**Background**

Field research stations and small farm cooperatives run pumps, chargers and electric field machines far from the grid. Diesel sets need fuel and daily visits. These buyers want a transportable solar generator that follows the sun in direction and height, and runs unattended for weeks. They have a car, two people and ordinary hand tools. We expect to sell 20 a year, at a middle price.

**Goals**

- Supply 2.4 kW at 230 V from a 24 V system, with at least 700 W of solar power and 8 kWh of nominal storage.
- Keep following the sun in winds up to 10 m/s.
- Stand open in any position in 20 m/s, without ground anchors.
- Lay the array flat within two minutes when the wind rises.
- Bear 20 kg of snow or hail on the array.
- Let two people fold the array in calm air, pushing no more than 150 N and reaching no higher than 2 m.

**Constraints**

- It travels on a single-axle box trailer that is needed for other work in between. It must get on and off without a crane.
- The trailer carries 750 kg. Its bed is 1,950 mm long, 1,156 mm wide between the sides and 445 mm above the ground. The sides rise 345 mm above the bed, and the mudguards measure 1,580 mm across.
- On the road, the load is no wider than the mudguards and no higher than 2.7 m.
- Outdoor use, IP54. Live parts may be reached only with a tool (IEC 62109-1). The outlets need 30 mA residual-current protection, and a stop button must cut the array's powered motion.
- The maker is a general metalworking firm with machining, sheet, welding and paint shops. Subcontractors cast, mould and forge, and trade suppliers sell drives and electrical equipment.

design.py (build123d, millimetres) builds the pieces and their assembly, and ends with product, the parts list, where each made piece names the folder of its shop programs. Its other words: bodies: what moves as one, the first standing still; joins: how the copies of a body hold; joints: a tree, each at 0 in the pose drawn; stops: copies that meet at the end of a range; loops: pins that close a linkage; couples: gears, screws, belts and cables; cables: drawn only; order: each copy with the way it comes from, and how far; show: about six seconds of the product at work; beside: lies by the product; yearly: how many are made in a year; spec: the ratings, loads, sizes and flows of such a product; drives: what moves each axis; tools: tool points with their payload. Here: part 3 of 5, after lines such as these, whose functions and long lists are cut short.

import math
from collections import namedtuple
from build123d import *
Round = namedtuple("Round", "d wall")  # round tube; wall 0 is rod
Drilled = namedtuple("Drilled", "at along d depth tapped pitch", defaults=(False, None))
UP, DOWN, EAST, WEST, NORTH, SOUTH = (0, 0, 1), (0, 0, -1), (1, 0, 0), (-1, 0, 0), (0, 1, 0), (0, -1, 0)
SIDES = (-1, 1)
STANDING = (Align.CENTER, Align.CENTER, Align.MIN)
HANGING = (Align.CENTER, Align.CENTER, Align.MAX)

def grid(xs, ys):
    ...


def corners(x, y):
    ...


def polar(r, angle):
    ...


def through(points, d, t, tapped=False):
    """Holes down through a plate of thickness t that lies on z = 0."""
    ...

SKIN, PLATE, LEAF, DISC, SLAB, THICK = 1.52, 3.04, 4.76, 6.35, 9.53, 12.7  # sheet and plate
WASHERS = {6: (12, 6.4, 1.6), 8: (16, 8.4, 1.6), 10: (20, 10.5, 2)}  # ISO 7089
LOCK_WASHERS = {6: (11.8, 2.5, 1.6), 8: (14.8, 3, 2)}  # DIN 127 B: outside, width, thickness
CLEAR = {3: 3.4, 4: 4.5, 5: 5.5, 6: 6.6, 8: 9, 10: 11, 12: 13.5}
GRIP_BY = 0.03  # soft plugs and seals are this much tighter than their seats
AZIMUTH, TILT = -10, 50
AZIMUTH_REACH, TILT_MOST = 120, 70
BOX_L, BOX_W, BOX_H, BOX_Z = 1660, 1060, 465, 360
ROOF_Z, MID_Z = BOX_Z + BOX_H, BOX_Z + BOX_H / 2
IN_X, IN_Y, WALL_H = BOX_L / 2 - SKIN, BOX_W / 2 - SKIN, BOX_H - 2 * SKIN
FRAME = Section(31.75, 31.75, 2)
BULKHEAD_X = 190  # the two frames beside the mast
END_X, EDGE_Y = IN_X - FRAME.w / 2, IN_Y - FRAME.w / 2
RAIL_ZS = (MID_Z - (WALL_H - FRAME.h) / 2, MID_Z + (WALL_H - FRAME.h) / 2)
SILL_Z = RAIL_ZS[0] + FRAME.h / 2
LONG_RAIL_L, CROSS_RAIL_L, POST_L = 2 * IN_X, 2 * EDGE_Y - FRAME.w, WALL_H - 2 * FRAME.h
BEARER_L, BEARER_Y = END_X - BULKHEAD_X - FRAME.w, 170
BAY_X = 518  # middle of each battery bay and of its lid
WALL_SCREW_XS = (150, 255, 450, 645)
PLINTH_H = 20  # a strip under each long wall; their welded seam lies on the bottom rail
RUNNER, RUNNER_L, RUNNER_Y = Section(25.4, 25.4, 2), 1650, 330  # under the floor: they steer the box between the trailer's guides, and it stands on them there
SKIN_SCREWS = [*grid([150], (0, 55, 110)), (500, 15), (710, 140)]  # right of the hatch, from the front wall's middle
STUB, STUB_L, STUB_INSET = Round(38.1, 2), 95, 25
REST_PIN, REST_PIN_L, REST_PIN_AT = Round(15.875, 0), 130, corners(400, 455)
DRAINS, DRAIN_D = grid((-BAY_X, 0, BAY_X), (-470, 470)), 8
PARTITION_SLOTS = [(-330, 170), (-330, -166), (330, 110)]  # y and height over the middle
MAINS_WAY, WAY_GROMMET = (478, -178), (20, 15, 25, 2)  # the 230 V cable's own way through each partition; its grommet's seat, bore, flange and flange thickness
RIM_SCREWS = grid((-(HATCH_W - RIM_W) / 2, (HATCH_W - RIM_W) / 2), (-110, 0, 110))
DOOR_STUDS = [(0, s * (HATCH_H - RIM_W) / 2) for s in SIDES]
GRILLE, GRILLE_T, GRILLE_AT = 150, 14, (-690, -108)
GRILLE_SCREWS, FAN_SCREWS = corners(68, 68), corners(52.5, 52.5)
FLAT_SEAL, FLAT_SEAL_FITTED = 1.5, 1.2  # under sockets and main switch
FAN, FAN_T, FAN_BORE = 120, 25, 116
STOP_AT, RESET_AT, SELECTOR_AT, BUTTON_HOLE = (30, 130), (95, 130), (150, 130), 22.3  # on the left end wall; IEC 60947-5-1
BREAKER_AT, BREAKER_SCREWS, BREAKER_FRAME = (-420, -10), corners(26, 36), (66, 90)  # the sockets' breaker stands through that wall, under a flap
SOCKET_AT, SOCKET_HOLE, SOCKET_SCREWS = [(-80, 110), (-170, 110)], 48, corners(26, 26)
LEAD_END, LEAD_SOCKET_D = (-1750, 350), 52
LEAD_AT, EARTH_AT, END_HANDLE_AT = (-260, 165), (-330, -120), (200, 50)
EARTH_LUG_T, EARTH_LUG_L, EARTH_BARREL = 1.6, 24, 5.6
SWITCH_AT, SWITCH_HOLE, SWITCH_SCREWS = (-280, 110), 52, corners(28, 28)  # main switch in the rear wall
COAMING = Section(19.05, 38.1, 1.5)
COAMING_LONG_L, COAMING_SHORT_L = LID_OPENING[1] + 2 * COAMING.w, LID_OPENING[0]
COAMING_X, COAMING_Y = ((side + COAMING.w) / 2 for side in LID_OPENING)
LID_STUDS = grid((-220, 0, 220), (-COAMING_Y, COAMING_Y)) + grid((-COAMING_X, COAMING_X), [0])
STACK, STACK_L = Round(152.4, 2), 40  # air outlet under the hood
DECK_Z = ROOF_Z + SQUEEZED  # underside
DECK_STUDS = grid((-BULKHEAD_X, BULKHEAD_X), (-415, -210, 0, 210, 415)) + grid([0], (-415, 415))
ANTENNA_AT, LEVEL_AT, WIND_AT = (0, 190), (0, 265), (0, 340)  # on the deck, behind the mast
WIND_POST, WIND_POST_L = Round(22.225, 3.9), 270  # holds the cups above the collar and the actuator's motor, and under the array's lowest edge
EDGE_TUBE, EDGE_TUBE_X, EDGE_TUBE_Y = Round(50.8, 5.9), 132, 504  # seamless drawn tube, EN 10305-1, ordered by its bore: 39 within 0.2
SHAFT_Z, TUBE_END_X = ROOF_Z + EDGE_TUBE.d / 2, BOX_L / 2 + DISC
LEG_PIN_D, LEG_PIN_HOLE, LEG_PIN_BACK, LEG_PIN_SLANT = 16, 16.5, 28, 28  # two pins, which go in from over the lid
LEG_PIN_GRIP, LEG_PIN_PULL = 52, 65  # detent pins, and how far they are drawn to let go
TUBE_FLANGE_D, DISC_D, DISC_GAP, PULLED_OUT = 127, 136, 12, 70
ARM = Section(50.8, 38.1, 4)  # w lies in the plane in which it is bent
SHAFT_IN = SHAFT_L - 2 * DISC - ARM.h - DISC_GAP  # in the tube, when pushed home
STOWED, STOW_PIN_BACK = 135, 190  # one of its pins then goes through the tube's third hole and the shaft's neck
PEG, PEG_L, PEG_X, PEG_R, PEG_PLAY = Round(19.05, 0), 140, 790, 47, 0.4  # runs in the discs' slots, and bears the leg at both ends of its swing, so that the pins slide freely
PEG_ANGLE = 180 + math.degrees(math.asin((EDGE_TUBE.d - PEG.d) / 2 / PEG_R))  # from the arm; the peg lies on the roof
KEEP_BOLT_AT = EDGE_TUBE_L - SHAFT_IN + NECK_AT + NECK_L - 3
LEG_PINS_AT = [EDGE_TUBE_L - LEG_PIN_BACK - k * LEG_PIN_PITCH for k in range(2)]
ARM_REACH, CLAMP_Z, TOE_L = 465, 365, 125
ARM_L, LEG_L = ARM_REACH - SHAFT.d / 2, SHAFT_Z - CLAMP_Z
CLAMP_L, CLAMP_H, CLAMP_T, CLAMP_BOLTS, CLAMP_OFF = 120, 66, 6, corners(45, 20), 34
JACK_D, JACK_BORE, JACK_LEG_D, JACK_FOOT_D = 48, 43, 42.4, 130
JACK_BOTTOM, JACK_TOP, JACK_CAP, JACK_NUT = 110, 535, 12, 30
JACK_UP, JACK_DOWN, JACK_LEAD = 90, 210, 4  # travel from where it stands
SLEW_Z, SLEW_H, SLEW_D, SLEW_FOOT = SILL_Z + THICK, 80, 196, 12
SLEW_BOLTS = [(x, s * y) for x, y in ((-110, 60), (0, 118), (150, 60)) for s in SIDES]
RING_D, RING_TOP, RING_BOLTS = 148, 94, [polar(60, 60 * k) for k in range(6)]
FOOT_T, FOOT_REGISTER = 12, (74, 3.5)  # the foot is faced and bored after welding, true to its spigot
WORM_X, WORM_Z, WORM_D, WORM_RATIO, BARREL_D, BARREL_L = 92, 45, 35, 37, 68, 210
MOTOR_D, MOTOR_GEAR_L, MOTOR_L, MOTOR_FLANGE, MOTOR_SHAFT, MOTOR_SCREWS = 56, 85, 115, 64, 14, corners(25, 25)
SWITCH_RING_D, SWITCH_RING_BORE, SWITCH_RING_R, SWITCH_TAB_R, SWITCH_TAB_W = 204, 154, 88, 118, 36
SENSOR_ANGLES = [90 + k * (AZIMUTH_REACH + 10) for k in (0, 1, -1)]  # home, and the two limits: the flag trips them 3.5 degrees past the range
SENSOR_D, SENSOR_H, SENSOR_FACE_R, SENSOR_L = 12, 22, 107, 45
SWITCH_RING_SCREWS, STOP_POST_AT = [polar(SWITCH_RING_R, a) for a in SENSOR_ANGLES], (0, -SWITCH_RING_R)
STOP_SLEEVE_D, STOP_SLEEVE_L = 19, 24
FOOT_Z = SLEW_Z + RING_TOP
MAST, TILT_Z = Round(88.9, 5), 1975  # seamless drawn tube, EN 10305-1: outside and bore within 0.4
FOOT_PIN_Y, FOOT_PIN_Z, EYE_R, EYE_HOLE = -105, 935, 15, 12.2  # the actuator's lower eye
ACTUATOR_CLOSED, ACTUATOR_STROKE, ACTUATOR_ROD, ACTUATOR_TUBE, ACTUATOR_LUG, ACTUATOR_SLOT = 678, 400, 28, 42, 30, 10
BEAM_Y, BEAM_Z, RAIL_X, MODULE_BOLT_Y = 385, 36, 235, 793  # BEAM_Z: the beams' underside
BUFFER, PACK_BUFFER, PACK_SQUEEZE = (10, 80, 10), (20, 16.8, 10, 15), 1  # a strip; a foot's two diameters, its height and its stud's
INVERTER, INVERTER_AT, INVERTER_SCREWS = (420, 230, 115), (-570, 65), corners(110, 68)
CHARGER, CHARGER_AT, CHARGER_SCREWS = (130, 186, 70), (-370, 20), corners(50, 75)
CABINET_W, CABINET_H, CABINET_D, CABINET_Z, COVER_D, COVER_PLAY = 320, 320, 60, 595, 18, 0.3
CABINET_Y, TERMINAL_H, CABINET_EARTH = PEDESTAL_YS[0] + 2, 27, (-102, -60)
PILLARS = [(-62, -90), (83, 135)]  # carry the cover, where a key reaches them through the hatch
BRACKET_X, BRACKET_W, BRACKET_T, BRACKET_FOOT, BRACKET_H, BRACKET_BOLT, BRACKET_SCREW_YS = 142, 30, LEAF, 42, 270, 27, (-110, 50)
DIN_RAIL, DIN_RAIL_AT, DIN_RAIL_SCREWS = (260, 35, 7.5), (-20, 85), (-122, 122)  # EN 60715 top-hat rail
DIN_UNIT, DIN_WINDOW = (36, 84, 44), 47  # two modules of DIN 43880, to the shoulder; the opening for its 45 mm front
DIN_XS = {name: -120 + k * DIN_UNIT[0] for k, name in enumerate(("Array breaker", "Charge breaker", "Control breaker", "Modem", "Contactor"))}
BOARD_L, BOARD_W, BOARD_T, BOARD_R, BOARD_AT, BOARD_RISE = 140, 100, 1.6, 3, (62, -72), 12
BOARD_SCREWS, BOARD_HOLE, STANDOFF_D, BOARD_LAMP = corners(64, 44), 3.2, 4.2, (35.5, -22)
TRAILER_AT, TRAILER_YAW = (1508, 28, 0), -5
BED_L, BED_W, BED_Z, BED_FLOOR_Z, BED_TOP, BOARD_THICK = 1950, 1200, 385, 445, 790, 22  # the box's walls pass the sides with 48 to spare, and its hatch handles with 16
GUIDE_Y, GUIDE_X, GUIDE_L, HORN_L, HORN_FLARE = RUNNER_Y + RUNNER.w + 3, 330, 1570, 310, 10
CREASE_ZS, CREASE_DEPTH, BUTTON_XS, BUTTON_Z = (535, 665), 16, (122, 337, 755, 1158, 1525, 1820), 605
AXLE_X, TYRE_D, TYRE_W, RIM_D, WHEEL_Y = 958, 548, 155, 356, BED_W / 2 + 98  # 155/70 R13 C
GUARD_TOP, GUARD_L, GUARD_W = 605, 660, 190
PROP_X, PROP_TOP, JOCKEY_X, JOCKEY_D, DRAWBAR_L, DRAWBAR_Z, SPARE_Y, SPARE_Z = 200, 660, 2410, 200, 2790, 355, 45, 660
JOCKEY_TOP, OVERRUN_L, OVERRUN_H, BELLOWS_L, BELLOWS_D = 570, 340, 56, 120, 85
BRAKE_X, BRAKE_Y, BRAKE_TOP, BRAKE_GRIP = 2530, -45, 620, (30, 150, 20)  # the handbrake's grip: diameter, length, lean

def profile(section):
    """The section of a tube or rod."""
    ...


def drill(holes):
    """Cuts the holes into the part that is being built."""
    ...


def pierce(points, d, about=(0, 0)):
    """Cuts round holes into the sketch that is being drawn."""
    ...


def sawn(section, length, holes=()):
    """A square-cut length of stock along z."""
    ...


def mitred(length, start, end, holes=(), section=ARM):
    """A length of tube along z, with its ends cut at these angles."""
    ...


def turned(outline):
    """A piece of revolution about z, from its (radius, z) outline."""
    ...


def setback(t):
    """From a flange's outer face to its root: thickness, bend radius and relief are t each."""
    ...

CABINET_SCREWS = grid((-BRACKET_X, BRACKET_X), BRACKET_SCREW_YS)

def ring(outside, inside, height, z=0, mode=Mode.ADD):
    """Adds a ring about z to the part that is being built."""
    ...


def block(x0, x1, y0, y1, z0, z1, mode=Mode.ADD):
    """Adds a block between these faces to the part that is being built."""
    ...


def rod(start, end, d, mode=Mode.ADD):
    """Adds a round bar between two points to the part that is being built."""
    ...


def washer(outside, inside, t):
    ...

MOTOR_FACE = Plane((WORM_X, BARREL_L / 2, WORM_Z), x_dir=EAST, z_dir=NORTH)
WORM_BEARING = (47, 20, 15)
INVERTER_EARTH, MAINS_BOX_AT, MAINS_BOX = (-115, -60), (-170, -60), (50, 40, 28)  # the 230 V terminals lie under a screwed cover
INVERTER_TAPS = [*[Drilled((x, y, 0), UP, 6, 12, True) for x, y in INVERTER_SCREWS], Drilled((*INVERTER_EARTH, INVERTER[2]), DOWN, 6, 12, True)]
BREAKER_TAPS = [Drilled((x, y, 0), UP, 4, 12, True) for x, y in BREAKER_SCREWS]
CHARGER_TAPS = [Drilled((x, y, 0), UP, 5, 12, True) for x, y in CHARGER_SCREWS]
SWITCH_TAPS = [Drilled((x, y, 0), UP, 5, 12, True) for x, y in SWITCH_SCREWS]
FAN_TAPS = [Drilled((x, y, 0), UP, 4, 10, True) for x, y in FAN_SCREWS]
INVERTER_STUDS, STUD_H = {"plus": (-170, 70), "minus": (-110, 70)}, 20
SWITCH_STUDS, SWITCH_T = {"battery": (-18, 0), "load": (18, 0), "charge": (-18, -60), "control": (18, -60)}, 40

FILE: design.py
def make_inverter():
    length, width, height = INVERTER
    with BuildPart() as inverter:
        Box(length, width, height, align=STANDING)
        fillet(inverter.edges().filter_by(Axis.X), 8)
        with Locations(*grid(range(-60, 191, 25), [0])), Locations((0, 0, height)):
            Box(12, width, 16, mode=Mode.SUBTRACT)  # cooling ribs
        with Locations(*[(x, y, height) for x, y in INVERTER_STUDS.values()]):
            Cylinder(14, STUD_H, align=STANDING)
        with Locations((*MAINS_BOX_AT, height)):
            Box(*MAINS_BOX, align=STANDING)
        drill(INVERTER_TAPS)
    return inverter.part


def make_charge_controller():
    width, length, height = CHARGER
    with BuildPart() as charger:
        Box(width, length, height, align=STANDING)
        fillet(charger.edges().filter_by(Axis.Z), 8)
        with Locations(*[(x, 20, height) for x in range(-45, 46, 15)]):
            Box(7, length - 60, 20, mode=Mode.SUBTRACT)  # cooling ribs
        drill(CHARGER_TAPS)
    return charger.part


def make_main_switch():
    with BuildPart() as switch:
        with BuildSketch():
            with Locations((0, -25)):
                RectangleRounded(72, 122, 6)
        extrude(amount=SWITCH_T)
        with Locations(*[(x, y, SWITCH_T) for x, y in SWITCH_STUDS.values()]):
            Cylinder(8, STUD_H, align=STANDING)
        Cylinder(SWITCH_HOLE / 2 - 1, 8, align=HANGING)
        Box(12, 46, 24, align=HANGING)
        drill(SWITCH_TAPS)
    return switch.part


def flat_seal(side, bore, screws, d):
    with BuildPart() as seal:
        with BuildSketch():
            RectangleRounded(side, side, 6)
            pierce([(0, 0)], bore)
            pierce(screws, d)
        extrude(amount=FLAT_SEAL)
    return seal.part


def make_fan_frame():
    with BuildPart() as frame:
        with BuildSketch():
            RectangleRounded(FAN, FAN, 6)
            pierce([(0, 0)], FAN_BORE)
        extrude(amount=FAN_T)
        with Locations((0, 0, FAN_T)):
            Cylinder(21, 3, align=HANGING)
            Box(FAN - 2, 5, 3, align=HANGING)
            Box(5, FAN - 2, 3, align=HANGING)
        drill(FAN_TAPS)
    return frame.part


def make_fan_rotor():
    with BuildPart() as rotor:
        ring(42, 0, FAN_T - 5, 2)
        with PolarLocations(37, 7), Locations(Location((0, 0, 11.5), (35, 0, 0))):
            Box(38, 28, 1.5)
    return rotor.part


def make_vent_grille():
    window, louvres = GRILLE - 26, 7
    with BuildPart() as grille:
        with BuildSketch():
            RectangleRounded(GRILLE, GRILLE, 4)
            pierce(GRILLE_SCREWS, CLEAR[4])
        extrude(amount=3)
        Box(window + 4, window + 4, GRILLE_T, align=STANDING)
        Box(window, window, 3 * GRILLE_T, mode=Mode.SUBTRACT)
        with GridLocations(0, window / louvres, 1, louvres), Locations(Location((0, 0, GRILLE_T - 3.6), (-20, 0, 0))):
            Box(window + 1, 16.5, 1.5)
    return grille.part


def make_vent_filter():
    with BuildPart() as mat:
        with Locations((0, 0, 2.5)):
            Box(GRILLE - 26, GRILLE - 26, 4, align=STANDING)
    return mat.part


def make_outlet_filter():
    return washer((STACK.d - 2 * STACK.wall) * (1 + GRIP_BY), 0, 15)


def make_standoff():
    return washer(STANDOFF_D, 3, BOARD_RISE)


def make_wing_buffer():
    with BuildPart() as buffer:
        Box(*BUFFER, align=HANGING)
        fillet(buffer.edges().group_by(Axis.Z)[0], 1)
    return buffer.part


def make_socket():
    with BuildPart() as socket:
        with BuildSketch():
            RectangleRounded(66, 66, 6)
            pierce(SOCKET_SCREWS, CLEAR[4])
        extrude(amount=4)
        Cylinder(27, 18, align=STANDING)  # sprung flap, shut
        fillet(socket.edges().group_by(Axis.Z)[-1], 4)
        block(-12, 12, 22, 32, 4, 15)
        Cylinder(SOCKET_HOLE / 2 - 1, 34, align=HANGING)
    return socket.part

def make_lead_socket():
    """Along z, from where the lead goes in."""
    return turned([(0, 0), (8, 0), (10, 25), (22, 45), (LEAD_SOCKET_D / 2, 60), (LEAD_SOCKET_D / 2, 100), (0, 104)])


def make_stop_button():
    return turned([(0, -13), (11, -13), (11, 0), (14.75, 0), (14.75, 11), (9, 11), (9, 20), (20, 20), (20, 30), (17, 36), (10, 39), (0, 39)])


def make_stop_contacts():
    """The fixing ring with its two contact blocks."""
    with BuildPart() as contacts:
        ring(30, 22, 14, -SKIN - 14)
        block(-10, 10, -19, 19, -47, -SKIN - 14)
    return contacts.part


def make_reset_button():
    return turned([(0, -13), (11, -13), (11, 0), (14.75, 0), (14.75, 11), (11.5, 11), (11.5, 10), (0, 10)])


def make_mode_selector():
    with BuildPart() as selector:
        add(make_reset_button())
        block(-3.5, 3.5, -11, 11, 10, 26)
    return selector.part


BREAKER_RAIL_Z = DIN_UNIT[2] + 1


def make_breaker_box():
    """z from the wall inward; the cables come in at both ends."""
    width, length, floor = BREAKER_FRAME[0], 150, BREAKER_RAIL_Z + DIN_RAIL[2]
    with BuildPart() as box:
        with BuildSketch():
            RectangleRounded(width, length, 6)
        extrude(amount=floor + 2)
        block(-20, 20, 2 - length / 2, length / 2 - 2, 0, floor, Mode.SUBTRACT)
        block(-20, 20, -DIN_RAIL[1] / 2, DIN_RAIL[1] / 2, BREAKER_RAIL_Z, BREAKER_RAIL_Z + 1)  # its own rail, EN 60715
        block(-20, 20, -13.5, 13.5, BREAKER_RAIL_Z + 1, floor)
        drill([Drilled((x, -length / 2, z), NORTH, 11, length) for x, z in BREAKER_WAYS] + BREAKER_TAPS)
    return box.part


BREAKER_WAYS = [(-9, 20), (9, 39)]


def make_breaker_flap():
    """Its frame and its clear sprung flap, shut."""
    with BuildPart() as flap:
        with BuildSketch():
            RectangleRounded(*BREAKER_FRAME, 6)
            pierce(BREAKER_SCREWS, CLEAR[4])
        extrude(amount=4)
        block(-22, 22, -27, 27, 4, 29)
        fillet(flap.edges().group_by(Axis.Z)[-1], 3)
        block(-20, 20, -25, 25, 0, 27, Mode.SUBTRACT)
        block(-14, 14, 27, 35, 4, 12)
    return flap.part


def make_flap_seal():
    with BuildPart() as seal:
        with BuildSketch():
            RectangleRounded(*BREAKER_FRAME, 6)
            Rectangle(40, 50, mode=Mode.SUBTRACT)
            pierce(BREAKER_SCREWS, 4)
        extrude(amount=FLAT_SEAL)
    return seal.part


def make_bubble_level():
    return turned([(0, 0), (20, 0), (20, 3), (16, 3), (16, 10), (10, 12), (0, 12)])


def make_din_rail():
    length, width, height = DIN_RAIL
    half = [(13.5, 0), (13.5, height - 1), (width / 2, height - 1), (width / 2, height), (12.5, height), (12.5, 1)]
    with BuildPart() as rail:
        with BuildSketch(Plane.YZ):
            Polygon(*half, *[(-y, z) for y, z in half[::-1]], align=None)
        extrude(amount=length / 2, both=True)
        drill(through(grid(DIN_RAIL_SCREWS, [0]), CLEAR[4], 1))
    return rail.part


def din_unit(toggle, coil=False):
    """A two-module unit; z = 0 is the face of its rail, and two catches reach behind the rail's lips. Each pole runs from top to bottom, and a coil between them."""
    width, height, depth = DIN_UNIT
    lip = DIN_RAIL[1] / 2
    half = [(lip, 0), (lip, -1), (lip - 0.6, -1), (lip, -3), (lip + 3, -3), (lip + 3, 0), (height / 2, 0), (height / 2, depth), (22.5, depth), (22.5, depth + 18)]
    with BuildPart() as unit:
        with BuildSketch(Plane.YZ):
            Polygon(*half, *[(-y, z) for y, z in half[::-1]], align=None)
        extrude(amount=width / 2 - 0.2, both=True)
        drill([Drilled((x, y, depth), DOWN, 7, 8) for x, y in corners(width / 4, 32) + grid([0] * coil, (-32, 32))])  # terminal screws
        if toggle:
            block(-14, 14, -2, 6, depth + 18, depth + 28)
    return unit.part


# ================================================================ trailer, a bought unit that stands beside the generator
SIDE_Y, POST_W, SPARE_X, JOCKEY_Y = BED_W / 2, 35, BED_L + 22 + TYRE_W / 2, -150
HORN_MITRES = (HORN_FLARE, 0)
DRAW_TUBE_Z, JOCKEY_KNOB_AT = BED_Z + OVERRUN_H / 2, (JOCKEY_X + 90, JOCKEY_Y, JOCKEY_TOP + 25)


def make_guide_rail():
    return sawn(RUNNER, GUIDE_L)


def make_guide_horn():
    return mitred(HORN_L, *HORN_MITRES, section=RUNNER)


def make_trailer_body():
    low, high = CREASE_ZS
    seam = [(SIDE_Y, BED_FLOOR_Z + 4), (SIDE_Y - 4, BED_FLOOR_Z + 10), (SIDE_Y, BED_FLOOR_Z + 16)]  # where the side stands on the frame
    side = [(SIDE_Y, BED_Z), *seam, (SIDE_Y, low), (SIDE_Y - CREASE_DEPTH, low + 14), (SIDE_Y - CREASE_DEPTH, high - 14), (SIDE_Y, high), (SIDE_Y, BED_TOP),
            (SIDE_Y - BOARD_THICK, BED_TOP), (SIDE_Y - BOARD_THICK, BED_FLOOR_Z)]
    with BuildPart() as body:
        with BuildSketch(Plane.YZ):
            Polygon(*side, *[(-y, z) for y, z in side[::-1]], align=None)
        extrude(amount=BED_L)
        block(BED_L - BOARD_THICK, BED_L, BOARD_THICK - SIDE_Y, SIDE_Y - BOARD_THICK, BED_FLOOR_Z, BED_TOP)
        block(POST_W, BED_L - POST_W, 50 - SIDE_Y, SIDE_Y - 50, BED_Z, BED_FLOOR_Z - 12, Mode.SUBTRACT)
        block(POST_W / 2, 2 * POST_W, -SIDE_Y, SIDE_Y, BED_Z - 120, BED_Z)  # lamp bar
        block(AXLE_X - 30, AXLE_X + 30, -SIDE_Y, SIDE_Y, TYRE_D / 2 - 30, TYRE_D / 2 + 30)  # rubber-sprung axle
        block(BED_L, BED_L + 20, SPARE_Y - 40, SPARE_Y + 40, DRAWBAR_Z, SPARE_Z + 40)  # spare wheel carrier
        rod((BED_L, SPARE_Y, SPARE_Z), (SPARE_X, SPARE_Y, SPARE_Z), 56)
        block(BED_L, BED_L + 40, -260, 260, DRAWBAR_Z - 10, DRAWBAR_Z + 10)
        for s in SIDES:
            for x in (0, BED_L - POST_W):
                block(x, x + POST_W, s * (SIDE_Y - BOARD_THICK), s * (SIDE_Y + 4), BED_Z, BED_TOP + 6)
            block(AXLE_X - 110, AXLE_X + 110, s * (SIDE_Y - 45), s * (SIDE_Y - 5), TYRE_D / 2, BED_Z)
            rod((AXLE_X, s * SIDE_Y, TYRE_D / 2), (AXLE_X, s * WHEEL_Y, TYRE_D / 2), 56)
            rod((2 * POST_W, s * (SIDE_Y - 15), BED_Z - 80), (150, s * (SIDE_Y - 15), BED_Z + 10), 18)
            with BuildSketch(Plane.XY.offset(DRAWBAR_Z - 40)):  # one leg of the drawbar
                Polygon(*[(AXLE_X + 300, s * 470), (DRAWBAR_L - 100, 0), (DRAWBAR_L, 0), (DRAWBAR_L, s * 30), (DRAWBAR_L - 70, s * 30), (AXLE_X + 300, s * 520)][::s], align=None)
            extrude(amount=BED_Z - DRAWBAR_Z + 40)
            rod((PROP_X, s * (SIDE_Y + 34), 8), (PROP_X, s * (SIDE_Y + 34), PROP_TOP), JACK_D)
            rod((PROP_X, s * (SIDE_Y + 34), 0), (PROP_X, s * (SIDE_Y + 34), 8), 100)
            block(PROP_X - 60, PROP_X + 60, s * SIDE_Y, s * (SIDE_Y + 12), BED_Z + 2, BED_Z + 66)
            rod((PROP_X, s * (SIDE_Y + 34), BED_Z + 2), (PROP_X, s * (SIDE_Y + 34), BED_Z + 66), 62)
            rod((PROP_X - 30, s * (SIDE_Y + 40), BED_Z + 34), (PROP_X - 130, s * (SIDE_Y + 60), BED_Z + 60), 12)
            for x, z, length, height in ((PROP_X, PROP_TOP + 16, 96, 42), (PROP_X - 38, PROP_TOP - 24, 42, 40)):  # the prop's loop handle and its eye
                with BuildSketch(Plane.XZ.offset(-s * (SIDE_Y + 34))):
                    with Locations((x, z)):
                        SlotOverall(length, height)
                        SlotOverall(length - 16, height - 16, mode=Mode.SUBTRACT)
                extrude(amount=4, both=True)
        rod((JOCKEY_X, JOCKEY_Y, JOCKEY_D + 15), (JOCKEY_X, JOCKEY_Y, JOCKEY_TOP), JACK_D)
        block(JOCKEY_X - 10, JOCKEY_KNOB_AT[0] + 10, JOCKEY_Y - 10, JOCKEY_Y + 10, JOCKEY_TOP, JOCKEY_TOP + 6)  # crank
        block(JOCKEY_X - 60, JOCKEY_X + 60, JOCKEY_Y - 35, JOCKEY_Y + 60, DRAWBAR_Z - 30, DRAWBAR_Z + 30)
        block(JOCKEY_X - 65, JOCKEY_X + 25, JOCKEY_Y - 33, JOCKEY_Y + 33, JOCKEY_D + 8, JOCKEY_D + 16)
        for y in (JOCKEY_Y - 33, JOCKEY_Y + 28):
            block(JOCKEY_X - 65, JOCKEY_X - 15, y, y + 5, JOCKEY_D / 2 - 15, JOCKEY_D + 8)
    return body.part


def make_tailgate():
    drop = BED_TOP - BED_FLOOR_Z
    with BuildPart() as gate:
        block(-BOARD_THICK, 0, -SIDE_Y, SIDE_Y, -drop, 0)
        block(-BOARD_THICK, 8 - BOARD_THICK, 30 - SIDE_Y, SIDE_Y - 30, 30 - drop, -30, Mode.SUBTRACT)
        for s in SIDES:
            block(0, 70, s * (SIDE_Y - 12), s * SIDE_Y, 25 - drop, 90 - drop)  # latch
            block(12, 60, s * (SIDE_Y - 12), s * SIDE_Y, 35 - drop, 80 - drop, Mode.SUBTRACT)
            block(0, 12, s * 300, s * 360, -30, 0)  # hinge
    return gate.part


def make_mudguard():
    """About the axle, at ground level; y across the wheel."""
    def arch(inset):
        x, top = GUARD_L / 2 - inset, GUARD_TOP - inset
        with BuildSketch(Plane.XZ) as outline:
            Polygon((-x, BED_Z), (x, BED_Z), (x - 160, top), (160 - x, top), align=None)
            fillet(outline.vertices().group_by(Axis.Y)[-1], 200 - inset)
        return outline.sketch

    with BuildPart() as guard:
        extrude(arch(0), amount=GUARD_W / 2, both=True)
        extrude(arch(4), amount=GUARD_W / 2 - 3, both=True, mode=Mode.SUBTRACT)
        extrude(arch(28), amount=GUARD_W / 2, both=True, mode=Mode.SUBTRACT)
    return guard.part


def make_tyre():
    bead, crown, half = RIM_D / 2 - 10, TYRE_D / 2, TYRE_W / 2
    with BuildPart() as tyre:
        with BuildSketch(Plane.XZ) as section:
            Polygon((bead, 15 - half), (bead + 10, 15 - half), (bead + 45, -half), (crown, 6 - half), (crown, half - 6), (bead + 45, half), (bead + 10, half - 15), (bead, half - 15), align=None)
            fillet(section.vertices().group_by(Axis.X)[-1], 26)
            with Locations(*grid([crown], (-28, 0, 28))):
                Rectangle(12, 7, mode=Mode.SUBTRACT)
        revolve(axis=Axis.Z)
        with PolarLocations(crown, 40), Locations((0, 0, 12 - half), (0, 0, half - 12)):
            Box(36, 7, 36, mode=Mode.SUBTRACT)
    return tyre.part


def make_wheel_rim():
    lip, half = RIM_D / 2, TYRE_W / 2 - 15
    with BuildPart() as rim:
        add(turned([(0, 0), (70, 0), (95, 42), (135, 30), (lip - 16, 12), (lip - 16, -half), (lip - 10, -half), (lip - 10, half), (lip, half), (lip, half + 8), (lip - 14, half + 8),
                    (lip - 22, 26), (135, 36), (95, 48), (70, 24), (30, 24), (28, 58), (0, 62)]))
        with BuildSketch():
            for k in range(6):
                SlotArc(CenterArc((0, 0), 126, 60 * k + 15, 26), 20)
        extrude(amount=half, mode=Mode.SUBTRACT)
        with Locations((0, 0, 24)), PolarLocations(49, 4):
            Cylinder(10, 14, align=STANDING)  # wheel bolts
    return rim.part


def make_lashing_button():
    return turned([(0, 0), (8, 0), (8, 8), (15, 8), (15, 13), (0, 15)])


def make_reflector():
    with BuildPart() as reflector:
        with BuildSketch():
            Polygon((-75, 0), (75, 0), (0, 130), align=None)
        extrude(amount=8)
    return reflector.part


def make_jockey_wheel():
    with BuildPart() as wheel:
        Cylinder(JOCKEY_D / 2, 44)
        fillet(wheel.edges().filter_by(GeomType.CIRCLE), 14)
        Cylinder(20, 56)
    return wheel.part


def make_jockey_knob():
    with BuildPart() as knob:
        Sphere(22)
        split(bisect_by=Plane.XY.offset(JOCKEY_TOP + 6 - JOCKEY_KNOB_AT[2]), keep=Keep.TOP)
    return knob.part


def make_coupling():
    """The overrun brake's housing with the handbrake lever, the draw tube, and the head for a 50 mm ball (ISO 1103); from the drawbar's end."""
    lever, ball, top = BRAKE_X - DRAWBAR_L, BELLOWS_L + 120, BRAKE_TOP - BED_Z
    with BuildPart() as coupling:
        block(-OVERRUN_L, 0, -40, 40, 0, OVERRUN_H)
        block(BELLOWS_L, ball, -32, 32, 0, OVERRUN_H)
        with Locations((ball, 0, 0)):
            Cylinder(38, OVERRUN_H, align=STANDING)
        fillet(coupling.edges().group_by(Axis.Z)[-1], 10)
        rod((0, 0, OVERRUN_H / 2), (BELLOWS_L, 0, OVERRUN_H / 2), 45)
        with Locations((ball, 0, 12)):
            Sphere(25, mode=Mode.SUBTRACT)
        rod((ball - 15, 0, OVERRUN_H - 8), (BELLOWS_L + 20, 0, OVERRUN_H + 40), 20)
        block(lever - 14, lever + 14, BRAKE_Y - 5, BRAKE_Y + 5, 10, top)
        rod((lever, BRAKE_Y - 9, OVERRUN_H / 2), (lever, 0, OVERRUN_H / 2), 20)
    return coupling.part


def make_bellows():
    """Along the draw tube."""
    folds = [(BELLOWS_D / 2 - 9 * (k % 2 == 0), BELLOWS_L * k / 8) for k in range(9)]
    return turned([(22.5, 0), *folds, (22.5, BELLOWS_L)])


def make_brake_grip():
    """From the top of its lever."""
    d, length, lean = BRAKE_GRIP
    with BuildPart() as grip:
        with BuildLine(Plane.XZ) as path:
            FilletPolyline((0, 0), (0, length / 2), (polar(length / 2, 90 - lean)[0], length / 2 + polar(length / 2, 90 - lean)[1]), radius=2 * d)
        sweep(profile(Round(d, 0)), path.line)
    return grip.part


# ================================================================ where the copies go, what joins them, and in which order
PLACES, JOINS, JOINTS, STOPS, COUPLES = {}, [], [], [], []


def frame(origin, z=UP, x=None):
    return Location(Plane(origin, x_dir=x, z_dir=z))


def point(location, x=0, y=0, z=0):
    return [round(v, 3) for v in (location * Pos(x, y, z)).position]


def heading(location, way=UP):
    return [round(v, 6) for v in (location * Pos(*way)).position - location.position]


def place(piece, body, locations):
    """Adds copies of a piece to a body, and gives their names."""
    known = PLACES.setdefault(piece, [])
    first = len(known)
    known += [(body, location) for location in locations]
    return [f"{piece}-{k + 1}" for k in range(first, len(known))]


def one(piece, body, location):
    return place(piece, body, [location])[0]


def on(location, points, z=0):
    return [location * Pos(x, y, z) for x, y in points]


def where(copy):
    piece, number = copy.rsplit("-", 1)
    return PLACES[piece][int(number) - 1][1]


def copies(piece, shape):
    return [location * shape for _, location in PLACES[piece]]


def join(how, first, *others):
    JOINS.extend([first, other, how] for other in others)


def put(names, way=None, travel=80):
    """Steps that bring copies from one side, or each along its own z."""
    by_way = {}
    for name in [names] if isinstance(names, str) else names:
        by_way.setdefault(tuple(way or heading(where(name))), []).append(name)
    return [{"put": group, "from": list(side), "travel": travel} for side, group in by_way.items()]


def lead_in(names, *moves):
    """A step for copies that go round a corner; the moves run from their place outward."""
    return [{"put": [names] if isinstance(names, str) else names, "path": [list(move) for move in moves]}]


def start(*names):
    return [{"put": list(names)}]


def stack(body, locations, *layers):
    """Steps that lay pieces along z at these places; a layer is a piece and the height at which it sits."""
    return [step for piece, z in layers for step in put(place(piece, body, [at * Pos(0, 0, z) for at in locations]))]


def outrigger_axis(s, k, x):
    """Along the edge tube at the end s and the side k; its x is the way that the pins come out."""
    inward, up = polar(1, LEG_PIN_SLANT)
    return frame((s * x, k * EDGE_TUBE_Y, SHAFT_Z), (s, 0, 0), (0, -k * inward, up))


def disc_on_shaft(s, k, x):
    """For a disc whose inner face lies so far out on that axis; its x points away from the box, and its y up."""
    return frame((s * (x + DISC / 2) - k * DISC / 2, k * EDGE_TUBE_Y, SHAFT_Z), (k, 0, 0), (0, k, 0))


def aside(name, steps):
    return [{"group": name, "steps": steps}]


FLIPPED = Rot(0, 180, 0)
FRONT = frame((0, -IN_Y, MID_Z), SOUTH, EAST)
LEFT = frame((-IN_X, 0, MID_Z), WEST, SOUTH)
REAR, RIGHT = Rot(0, 0, 180) * FRONT, Rot(0, 0, 180) * LEFT
HATCHES = {"front": FRONT, "rear": REAR}
PARTITION_X = BULKHEAD_X + FRAME.w / 2
PARTITIONS = {s: frame((s * PARTITION_X - SKIN * (s < 0), 0, MID_Z), EAST, NORTH) for s in SIDES}
BAYS = {s: Pos(s * BAY_X, 0, 0) for s in SIDES}
SLEW = Pos(0, 0, SLEW_Z)
MOTOR = SLEW * Location(MOTOR_FACE)
CABINET = frame((0, CABINET_Y, CABINET_Z), SOUTH, EAST)
TURNED = Rot(0, 0, AZIMUTH)
ARRAY = TURNED * Pos(0, 0, TILT_Z) * Rot(TILT, 0, 0)
LOWER_EYE, UPPER_EYE = Vector(point(TURNED, 0, FOOT_PIN_Y, FOOT_PIN_Z)), Vector(point(ARRAY, 0, -BEAM_Y, 0))
ACTUATOR = frame(LOWER_EYE, UPPER_EYE - LOWER_EYE, heading(TURNED, EAST))
ROD_OUT = (UPPER_EYE - LOWER_EYE).length - ACTUATOR_CLOSED
TRAILER = Pos(*TRAILER_AT) * Rot(0, 0, TRAILER_YAW)


def weld_box():
    """Skeleton, pedestal, trays, partitions and skin: MIG; the skin is stitched to the frames, and its outer seams are welded tight."""
    low, high = RAIL_ZS
    rails = {(s, z): one("Front top rail" if (s, z) == (-1, high) else "Long rail", "box", frame((-IN_X, s * EDGE_Y, z), EAST, SOUTH)) for z in RAIL_ZS for s in SIDES}
    crosses, posts = {}, {}
    for x in (-END_X, -BULKHEAD_X, BULKHEAD_X, END_X):
        inward = EAST if x < 0 else WEST
        for z in RAIL_ZS:
            crosses[x, z] = one("Cross rail", "box", frame((x, -CROSS_RAIL_L / 2, z), NORTH, inward))
            join("weld", crosses[x, z], rails[-1, z], rails[1, z])
        for s in SIDES:
            posts[x, s] = one("Post", "box", frame((x, s * EDGE_Y, SILL_Z), UP, inward))
            join("weld", posts[x, s], rails[s, low], rails[s, high])
    pedestal = one("Pedestal", "box", Pos(0, 0, SILL_Z))
    join("weld", pedestal, crosses[-BULKHEAD_X, low], crosses[BULKHEAD_X, low])
    bearers, nuts, trays, partitions = [], [], [], []
    for s in SIDES:
        pair = place("Bearer", "box", [frame((s * PARTITION_X, k * BEARER_Y, low), (s, 0, 0), UP) for k in SIDES])
        for k, bearer in zip(SIDES, pair):
            nuts.append(one("M8 weld nut", "box", BAYS[s] * Pos(0, k * BEARER_Y, SILL_Z)))
            join("weld", bearer, crosses[s * BULKHEAD_X, low], crosses[s * END_X, low], nuts[-1])
        bearers += pair
        trays.append(one("Battery tray", "box", BAYS[s] * Pos(0, 0, SILL_Z)))
        join("weld", trays[-1], *pair)
        partitions.append(one("Partition", "box", PARTITIONS[s]))
        join("weld", partitions[-1], posts[s * BULKHEAD_X, -1], posts[s * BULKHEAD_X, 1])
    floor, roof = one("Floor", "box", Pos(0, 0, BOX_Z)), one("Roof", "box", Pos(0, 0, ROOF_Z - SKIN))
    walls = [one(name, "box", at) for name, at in (("Front wall", FRONT), ("Rear wall", REAR), ("Socket wall", LEFT), ("End wall", RIGHT))]
    runners = place("Runner", "box", [frame((-RUNNER_L / 2, s * RUNNER_Y, BOX_Z - RUNNER.h / 2), EAST, UP) for s in SIDES])
    plinths = place("Plinth strip", "box", [at * Pos(0, (PLINTH_H - WALL_H) / 2) for at in HATCHES.values()])
    join("weld", floor, rails[-1, low], rails[1, low], *plinths, *walls[2:], *runners)
    for s, plinth, wall in zip(SIDES, plinths, walls):
        join("weld", plinth, wall, rails[s, low])
    join("weld", roof, rails[-1, high], rails[1, high], *walls)
    for wall in walls[:2]:
        join("weld", wall, *walls[2:])

    longs, shorts, studs, tubes, flanges, pegs, stubs = [], [], [], [], [], [], []
    coaming_z = ROOF_Z + COAMING.h / 2
    for s in SIDES:
        for k in SIDES:
            longs.append(one("Long coaming", "box", BAYS[s] * frame((k * COAMING_X, -COAMING_LONG_L / 2, coaming_z), NORTH, EAST)))
            studs.append(one("M6 weld stud", "box", BAYS[s] * Pos(k * COAMING_X, 0, ROOF_Z + COAMING.h)))
            join("weld", longs[-1], studs[-1])
        for k in SIDES:
            shorts.append(one("Short coaming", "box", BAYS[s] * frame((-COAMING_SHORT_L / 2, k * COAMING_Y, coaming_z), EAST, (0, -k, 0))))
            row = place("M6 weld stud", "box", on(BAYS[s], [(x, y) for x, y in LID_STUDS if y * k > 0], ROOF_Z + COAMING.h))
            join("weld", shorts[-1], *longs[-2:], *row)
            studs += row
            tubes.append(one("Edge tube", "box", outrigger_axis(s, k, EDGE_TUBE_X)))
            flanges.append(one("Tube flange", "box", disc_on_shaft(s, k, BOX_L / 2)))
            outward, up = polar(PEG_R, PEG_ANGLE)
            pegs.append(one("Stop peg", "box", frame((s * PEG_X, k * (EDGE_TUBE_Y + outward), SHAFT_Z + up), (s, 0, 0))))
            join("weld", flanges[-1], tubes[-1], pegs[-1], walls[2 + (s > 0)])
            stubs.append(one("Corner stub", "box", frame((s * BOX_L / 2, k * (BOX_W / 2 - STUB_INSET), BOX_Z + STUB_INSET), (s, 0, 0))))
            join("weld", stubs[-1], walls[2 + (s > 0)])
    rests, deck_studs = place("Rest pin", "box", on(Location(), REST_PIN_AT, ROOF_Z)), place("M8 weld stud", "box", on(Location(), DECK_STUDS, ROOF_Z - SKIN))
    feet = place("Pin foot", "box", on(Location(), REST_PIN_AT, ROOF_Z))
    for foot, rest in zip(feet, rests):
        join("weld", foot, rest)
    join("weld", roof, *longs, *shorts, *tubes, *pegs, *feet)
    for (x, _), stud in zip(DECK_STUDS, deck_studs):
        join("weld", crosses.get((x, high), roof), stud)
    door_studs, hatch_walls = [], []
    for wall, (side, at) in zip(walls, HATCHES.items()):
        door_studs += place("M6 weld stud", "box", on(at, DOOR_STUDS, SKIN))
        join("weld", wall, *door_studs[-2:])
        clinched = place("Clinch nut", "box", [screw * FLIPPED for screw in on(at, RIM_SCREWS)])
        join("press", wall, *clinched)
        hatch_walls += [*aside(f"{side} wall", [*start(wall), *put(clinched)]), *put(f"@{side} wall", heading(at))]
    handle = one("Handle", "box", LEFT * Pos(*END_HANDLE_AT) * Rot(0, 0, 90))
    join("weld", walls[2], handle)
    level = lambda parts, z: [name for key, name in parts.items() if key[1] == z]
    return [*start(*level(rails, low)), *put(level(crosses, low), UP), *put(bearers, UP), *put(nuts), *put(pedestal), *put(trays), *put(list(posts.values())),
            *put(partitions, UP, 450), *put(level(rails, high), UP), *put(level(crosses, high), UP), *put(floor, DOWN), *put(runners, DOWN), *put(walls[2:]), *put(plinths),
            *hatch_walls, *put(roof), *put(feet), *put(rests), *put(tubes, UP),
            *put(flanges[:2], WEST), *put(flanges[2:], EAST), *put(pegs), *put(longs, UP), *put(shorts, UP), *put(stubs), *put(handle), *put(studs + deck_studs + door_studs)]


CRANK_ANGLES = {(-1, -1): 0, (1, -1): 120, (-1, 1): 180, (1, 1): 0}
ARM_X = TUBE_END_X + DISC_GAP + DISC + ARM.h / 2  # pushed home
LEG_Y = EDGE_TUBE_Y + ARM_REACH
JACK_Y = LEG_Y + TOE_L + THICK + CLAMP_OFF


def detent(piece, name, body, at, pull):
    """A detent pin in that body, with the joint on which it is drawn out."""
    JOINTS.append({"name": name, "type": "slide", "on": body, "moves": name, "at": point(at), "axis": heading(at), "range": [0, pull], "comes_out": True})
    return one(piece, name, at)


def fit_outrigger(s, k):
    """The outrigger at the end s and the side k, with its pins and jack."""
    corner = f"{'front' if k < 0 else 'rear'} {'left' if s < 0 else 'right'}"
    body, out, along, across = f"{corner} outrigger", PULLED_OUT * (k < 0), (s, 0, 0), (0, k, 0)
    x, shaft_at = s * (ARM_X + out), outrigger_axis(s, k, TUBE_END_X - SHAFT_IN + out)
    shaft = one("Outrigger shaft" if s == k else "Mirrored outrigger shaft", body, shaft_at)
    discs = place("Arm disc", body, [disc_on_shaft(s, k, TUBE_END_X + out + DISC_GAP + x) for x in (0, DISC + ARM.h)])
    arm = one("Arm", body, frame((x, k * (LEG_Y - ARM_L), SHAFT_Z), across, UP))
    leg = one("Leg", body, frame((x, k * LEG_Y, SHAFT_Z), DOWN, across))
    toe = one("Toe", body, frame((x, k * LEG_Y, CLAMP_Z), across, UP))
    plate = one("Clamp plate", body, frame((x, k * (LEG_Y + TOE_L), CLAMP_Z), across, EAST))
    for disc in discs:
        join("weld", disc, shaft, arm)
    join("weld", leg, arm, toe)
    join("weld", toe, plate)

    jack_at = Pos(x, k * JACK_Y, 0) * Rot(0, 0, 180 * (k > 0))
    jack = [one(name, body, jack_at) for name in ("Jack tube", "Jack clamp", "Lever grip", "Jack bearing")]
    join("clamp", jack[1], jack[0])
    join("press", jack[1], jack[2])
    foot, screw = one("Jack leg", f"{corner} foot", jack_at), one("Jack screw", f"{corner} crank", jack_at * Rot(0, 0, CRANK_ANGLES[s, k]))
    bolts = place("M10 x 16 bolt", body, on(jack_at * frame((0, CLAMP_OFF, CLAMP_Z), SOUTH, EAST), CLAMP_BOLTS, CLAMP_T))
    *pins_at, keep_at = (outrigger_axis(s, k, EDGE_TUBE_X) * frame((EDGE_TUBE.d / 2, 0, z), EAST, UP) for z in (*LEG_PINS_AT, KEEP_BOLT_AT))
    pulled = {f"{corner} {which} pin": LEG_PIN_PULL for which in ("outer", "inner")}
    pins, keep = [detent("Outrigger pin", name, "box", at, LEG_PIN_PULL) for name, at in zip(pulled, pins_at)], one("M6 x 10 bolt", "box", keep_at)

    unpinned, travel, swing = {**pulled, "tilt": -TILT}, [-out, PULLED_OUT - out], sorted((0, STOWED * s * k))
    JOINTS.extend([
        {"name": f"{corner} outrigger", "type": "turn-slide", "on": "box", "moves": body, "at": point(shaft_at), "axis": list(along),
         "range": {"slide": travel, "turn": swing}, "after": unpinned, "holds_by": [pins[0], shaft]},
        {"name": f"{corner} jack", "type": "slide", "on": body, "moves": f"{corner} foot", "at": point(jack_at, z=JACK_BOTTOM), "axis": list(UP), "range": [-JACK_DOWN, JACK_UP],
         "holds_by": [screw, foot]},
        {"name": f"{corner} crank", "type": "hinge", "on": body, "moves": f"{corner} crank", "at": point(jack_at, z=JACK_TOP), "axis": list(UP)},
    ])
    COUPLES.append({"follows": f"{corner} crank", "drive": f"{corner} jack", "ratio": 360 / JACK_LEAD, "between": [screw, foot], "unit": True})
    STOPS.extend({"joint": f"{corner} jack", "at": end, "between": [foot, screw]} for end in (-JACK_DOWN, JACK_UP))
    STOPS.extend({"joint": f"{body}.slide", "at": end, "between": [shaft, keep]} for end in travel)
    STOPS.extend({"joint": f"{body}.turn", "at": end, "between": [discs[0], f"Stop peg-{grid(SIDES, SIDES).index((s, k)) + 1}"]} for end in swing)
    welded = [*start(shaft), *put(discs[0], along), *put(arm, across), *put(discs[1], along), *put(leg, across), *put(toe, across), *put(plate)]
    return [*aside(body, welded), *put(f"@{body}", along, SHAFT_IN + 40), *put(keep, travel=20), *put(pins, travel=100), *put([*jack, foot, screw], across, 120), *put(bolts)]


FAN_AT, INVERTER_ON = FRONT * Pos(*GRILLE_AT) * FLIPPED, REAR * Pos(*INVERTER_AT) * FLIPPED
SWITCH_ON, EARTH_ON = REAR * Pos(*SWITCH_AT, -FLAT_SEAL_FITTED) * FLIPPED, LEFT * Pos(*EARTH_AT) * FLIPPED
WALL_LUGS = [EARTH_ON * Pos(0, 0, n * EARTH_LUG_T) * Rot(0, 0, angle) for n, angle in enumerate((0, 90, -90, -45))]  # to the sockets, the cabinet, the inverter and the lead
CABINET_LUGS = [CABINET * Pos(*CABINET_EARTH, SKIN + n * EARTH_LUG_T) * Rot(0, 0, angle) for n, angle in enumerate((180, 225))]  # to the earth bolt and the array
INVERTER_LUG, BREAKER_ON = INVERTER_ON * Pos(*INVERTER_EARTH, INVERTER[2]) * Rot(0, 0, 180), LEFT * Pos(*BREAKER_AT) * FLIPPED
BUTTONS = [("Stop button", "Stop contacts", STOP_AT), ("Reset button", "Reset contacts", RESET_AT), ("Mode selector", "Selector contacts", SELECTOR_AT)]
SOCKET_Z = SKIN + FLAT_SEAL_FITTED
CHARGER_ON = PARTITIONS[-1] * Pos(*CHARGER_AT) * FLIPPED


def earth(body, lugs, fastener):
    """Steps that lay earth lugs on bare metal, under a lock washer and a bolt or nut."""
    steps = [step for lug in lugs for step in put(one("Earth lug", body, lug), travel=40)]
    return steps + stack(body, lugs[-1:], ("M6 lock washer", EARTH_LUG_T), (fastener, EARTH_LUG_T + LOCK_WASHERS[6][2]))


def fit_walls():
    """What is screwed to the walls and partitions."""
    steps = []
    for s in SIDES:
        grommets = place("Edge grommet", "box", on(PARTITIONS[s], PARTITION_SLOTS)) + place("Mains grommet", "box", on(PARTITIONS[s], [MAINS_WAY]))
        join("snap", f"Partition-{1 + (s > 0)}", *grommets)
        steps += put(grommets, (-s, 0, 0), 60)
    plugs = {"Edge tube": [where(f"Edge tube-{n}") * FLIPPED for n in range(1, 5)], "Corner stub": [where(f"Corner stub-{n}") * Pos(0, 0, STUB_L) for n in range(1, 5)]}
    for tube, locations in plugs.items():
        for n, plug in enumerate(place(f"{tube} plug", "box", locations)):
            join("press", plug, f"{tube}-{n + 1}")
            steps += put(plug, travel=40)
    steps += lead_in([one("Fan frame", "box", FAN_AT), one("Fan rotor", "box", FAN_AT)], (0, 160, 0), (0, 0, 550))
    steps += put(place("M4 x 10 button screw", "box", on(FRONT * Pos(*GRILLE_AT), FAN_SCREWS, SKIN)))
    steps += put([one(name, "box", FRONT * Pos(*GRILLE_AT, SKIN)) for name in ("Vent grille", "Vent filter")])
    steps += put(place("Tapping screw", "box", on(FRONT * Pos(*GRILLE_AT), GRILLE_SCREWS, SKIN + 3)))
    drains = place("Drain plug", "box", on(Location(), DRAINS, BOX_Z))
    join("snap", "Floor-1", *drains)
    steps += put(drains, DOWN)
    steps += put(place("Tapping screw", "box", on(FRONT, grid(WALL_SCREW_XS, [RAIL_ZS[1] - MID_Z]) + SKIN_SCREWS, SKIN)))
    steps += lead_in(one("Inverter", "box", INVERTER_ON), (0, -140, 0), (0, 0, 450))
    steps += stack("box", on(REAR * Pos(*INVERTER_AT), INVERTER_SCREWS, SKIN), ("Sealing washer", 0), ("M6 x 12 button screw", WASHERS[6][2]))
    steps += earth("box", [INVERTER_LUG], "M6 x 12 bolt")
    steps += lead_in([one("Main switch", "box", SWITCH_ON), one("Switch seal", "box", SWITCH_ON * Pos(0, 0, -FLAT_SEAL_FITTED))], (0, -180, 0), (60, 0, 0), (0, 0, 350))
    steps += put(place("M5 x 10 button screw", "box", on(REAR * Pos(*SWITCH_AT), SWITCH_SCREWS, SKIN)))
    steps += lead_in(one("Charge controller", "box", CHARGER_ON), (-80, 80, 0), (0, 0, 480))
    steps += lead_in(place("M5 x 10 button screw", "box", on(PARTITIONS[-1] * Pos(*CHARGER_AT), CHARGER_SCREWS, SKIN)), (60, 0, 0), (0, 60, 0), (0, 0, 400))
    for socket in on(LEFT, SOCKET_AT):
        steps += put([one("Socket", "box", socket * Pos(0, 0, SOCKET_Z)), one("Socket seal", "box", socket * Pos(0, 0, SKIN))])
        steps += put(place("Long tapping screw", "box", on(socket, SOCKET_SCREWS, SOCKET_Z + 4)))
    for head, contacts, at in BUTTONS:
        steps += [*put(one(head, "box", LEFT * Pos(*at, SKIN))), *put(one(contacts, "box", LEFT * Pos(*at, SKIN)), EAST)]
    housing, breaker, flap_at = one("Breaker box", "box", BREAKER_ON), one("Output breaker", "box", LEFT * Pos(*BREAKER_AT, -BREAKER_RAIL_Z)), LEFT * Pos(*BREAKER_AT)
    join("snap", housing, breaker)
    steps += [*aside("output breaker", [*start(housing), *put(breaker)]), *lead_in("@output breaker", (80, 0, 0), (0, -100, 0), (0, 0, 400))]
    steps += put([one("Breaker flap", "box", flap_at * Pos(0, 0, SOCKET_Z)), one("Flap seal", "box", flap_at * Pos(0, 0, SKIN))])
    steps += put(place("M4 x 16 button screw", "box", on(flap_at, BREAKER_SCREWS, SOCKET_Z + 4)))
    steps += [*put(one("Cable gland", "box", LEFT * Pos(*LEAD_AT, SKIN))), *put(one("Gland nut", "box", LEFT * Pos(*LEAD_AT) * FLIPPED))]
    steps += earth("box", WALL_LUGS, "M6 x 25 bolt")  # the earth bolt, with a wing nut outside for the earth rod's lead
    steps += [*put(one("M6 nut", "box", LEFT * Pos(*EARTH_AT, SKIN))), *put(one("Wing nut", "box", LEFT * Pos(*EARTH_AT, SKIN + 5.2)))]
    return steps + put(one("Lead socket", "box", frame((*LEAD_END, LEAD_SOCKET_D / 2), WEST)), UP)

SENSORS = [SLEW * frame((*polar(SWITCH_TAB_R + setback(PLATE), a), SLEW_H + SENSOR_H), (*polar(1, a), 0)) for a in SENSOR_ANGLES]


def fit_azimuth_drive():
    unit = [one("Slew housing", "box", SLEW), one("Slew ring", "mast", TURNED * SLEW), one("Slew balls", "box", SLEW), one("Slew worm", "worm", MOTOR),
            *place("Worm bearing", "box", [MOTOR * Pos(0, 0, z) for z in (-BARREL_L / 2 - 70 - WORM_BEARING[2], 70 - BARREL_L / 2)])]
    motor = [one("Azimuth gearbox", "box", MOTOR), one("Azimuth motor", "box", MOTOR), one("Azimuth motor shaft", "worm", MOTOR)]
    motor_screws = place("M6 x 16 cap screw", "box", on(MOTOR, MOTOR_SCREWS, 8))
    steps = [*aside("azimuth drive", [*start(*unit), *put(motor, NORTH), *put(motor_screws)]), *put("@azimuth drive", UP, 600)]
    steps += put(place("M10 x 25 bolt", "box", on(SLEW, SLEW_BOLTS, SLEW_FOOT)))

    switches = start(one("Switch ring", "box", SLEW * Pos(0, 0, SLEW_H)))
    switches += put(place("Proximity switch", "box", SENSORS))
    switches += put(place("Switch nut", "box", SENSORS)) + put(place("Switch nut", "box", [at * Pos(0, 0, -PLATE) * FLIPPED for at in SENSORS]), travel=30)
    steps += [*aside("switches", switches), *put("@switches", UP, 500), *put(place("M6 x 12 cap screw", "box", on(SLEW, SWITCH_RING_SCREWS, SLEW_H + PLATE)))]
    steps += put(place("Stop sleeve", "box", on(SLEW, [STOP_POST_AT], SLEW_H + PLATE)))
    steps += put(place("M10 x 40 cap screw", "box", on(SLEW, [STOP_POST_AT], SLEW_H + PLATE + STOP_SLEEVE_L)))  # class 12.9: it bears the drive's stall

    flange, spigot = one("Foot flange", "mast", TURNED * Pos(0, 0, FOOT_Z)), one("Foot spigot", "mast", TURNED * Pos(0, 0, FOOT_Z + FOOT_T))
    join("weld", flange, spigot)
    steps += [*aside("mast foot", [*start(flange), *put(spigot)]), *put("@mast foot", UP, 500), *put(place("M10 x 25 cap screw", "mast", on(TURNED, RING_BOLTS, FOOT_Z + FOOT_T)))]
    JOINTS.extend([
        {"name": "azimuth", "type": "hinge", "on": "box", "moves": "mast", "at": [0, 0, FOOT_Z], "axis": list(UP), "range": [s * AZIMUTH_REACH - AZIMUTH for s in SIDES]},
        {"name": "worm", "type": "hinge", "on": "box", "moves": "worm", "at": point(MOTOR), "axis": heading(MOTOR)},
    ])
    COUPLES.append({"follows": "worm", "drive": "azimuth", "ratio": WORM_RATIO, "between": ["Slew worm-1", "Slew ring-1"], "unit": True})
    return steps


def fit_cabinet():
    cabinet, board_at = one("Cabinet", "box", CABINET), CABINET * Pos(*BOARD_AT)
    standoffs = place("Standoff", "box", on(board_at, BOARD_SCREWS))
    join("press", cabinet, *standoffs)
    grommets = place("Edge grommet", "box", [CABINET * frame((0, s * (CABINET_H / 2 - SKIN), TERMINAL_H), (0, s, 0), EAST) for s in SIDES])
    join("snap", cabinet, *grommets)
    steps = [*start(cabinet), *put(standoffs, NORTH), *put(grommets)]
    steps += put(place("Cabinet bracket", "box", [frame((s * BRACKET_X, CABINET_Y, SLEW_Z), NORTH, WEST) for s in SIDES]))
    steps += put(place("M5 x 16 button screw", "box", on(CABINET, CABINET_SCREWS, SKIN)))
    steps += put(place("M5 lock nut", "box", [at * FLIPPED for at in on(CABINET, CABINET_SCREWS, -BRACKET_T)]))
    steps += earth("box", CABINET_LUGS, "M6 x 20 bolt")
    steps += put(one("M6 nut", "box", CABINET * Pos(*CABINET_EARTH) * FLIPPED))
    steps += [*put(place("Cover pillar", "box", on(CABINET, PILLARS, SKIN))), *put(place("M4 x 10 button screw", "box", [at * FLIPPED for at in on(CABINET, PILLARS)]))]
    rail = one("Mounting rail", "box", CABINET * Pos(*DIN_RAIL_AT, SKIN))
    steps += [*put(rail), *put(place("Tapping screw", "box", on(CABINET * Pos(*DIN_RAIL_AT), grid(DIN_RAIL_SCREWS, [0]), SKIN + 1)))]
    units = [one(name, "box", CABINET * Pos(x, DIN_RAIL_AT[1], SKIN + DIN_RAIL[2])) for name, x in DIN_XS.items()]
    join("snap", rail, *units)
    steps += [*put(units), *put(one("Tracker board", "box", board_at * Pos(0, 0, BOARD_RISE))), *put(place("M3 x 6 screw", "box", on(board_at, BOARD_SCREWS, BOARD_RISE + BOARD_T)))]
    steps += put(one("Cabinet cover", "box", CABINET * Pos(0, 0, CABINET_D + 2 * SKIN) * FLIPPED), SOUTH)
    steps += put(place("M4 x 10 button screw", "box", on(CABINET, PILLARS, CABINET_D + 2 * SKIN)))
    bolts = place("M8 x 16 bolt", "box", on(SLEW, [(s * BRACKET_X, CABINET_Y + BRACKET_BOLT) for s in SIDES], BRACKET_T))
    return [*aside("cabinet", steps), *put("@cabinet", UP, 600), *put(bolts)]


def around_mast(d, angle, z):
    return TURNED * frame((*polar(d / 2, angle), z), (*polar(1, angle), 0), UP)


ANEMOMETER, ANTENNA = Pos(*WIND_AT, DECK_Z + WIND_POST_L), Pos(*ANTENNA_AT, DECK_Z + PLATE)
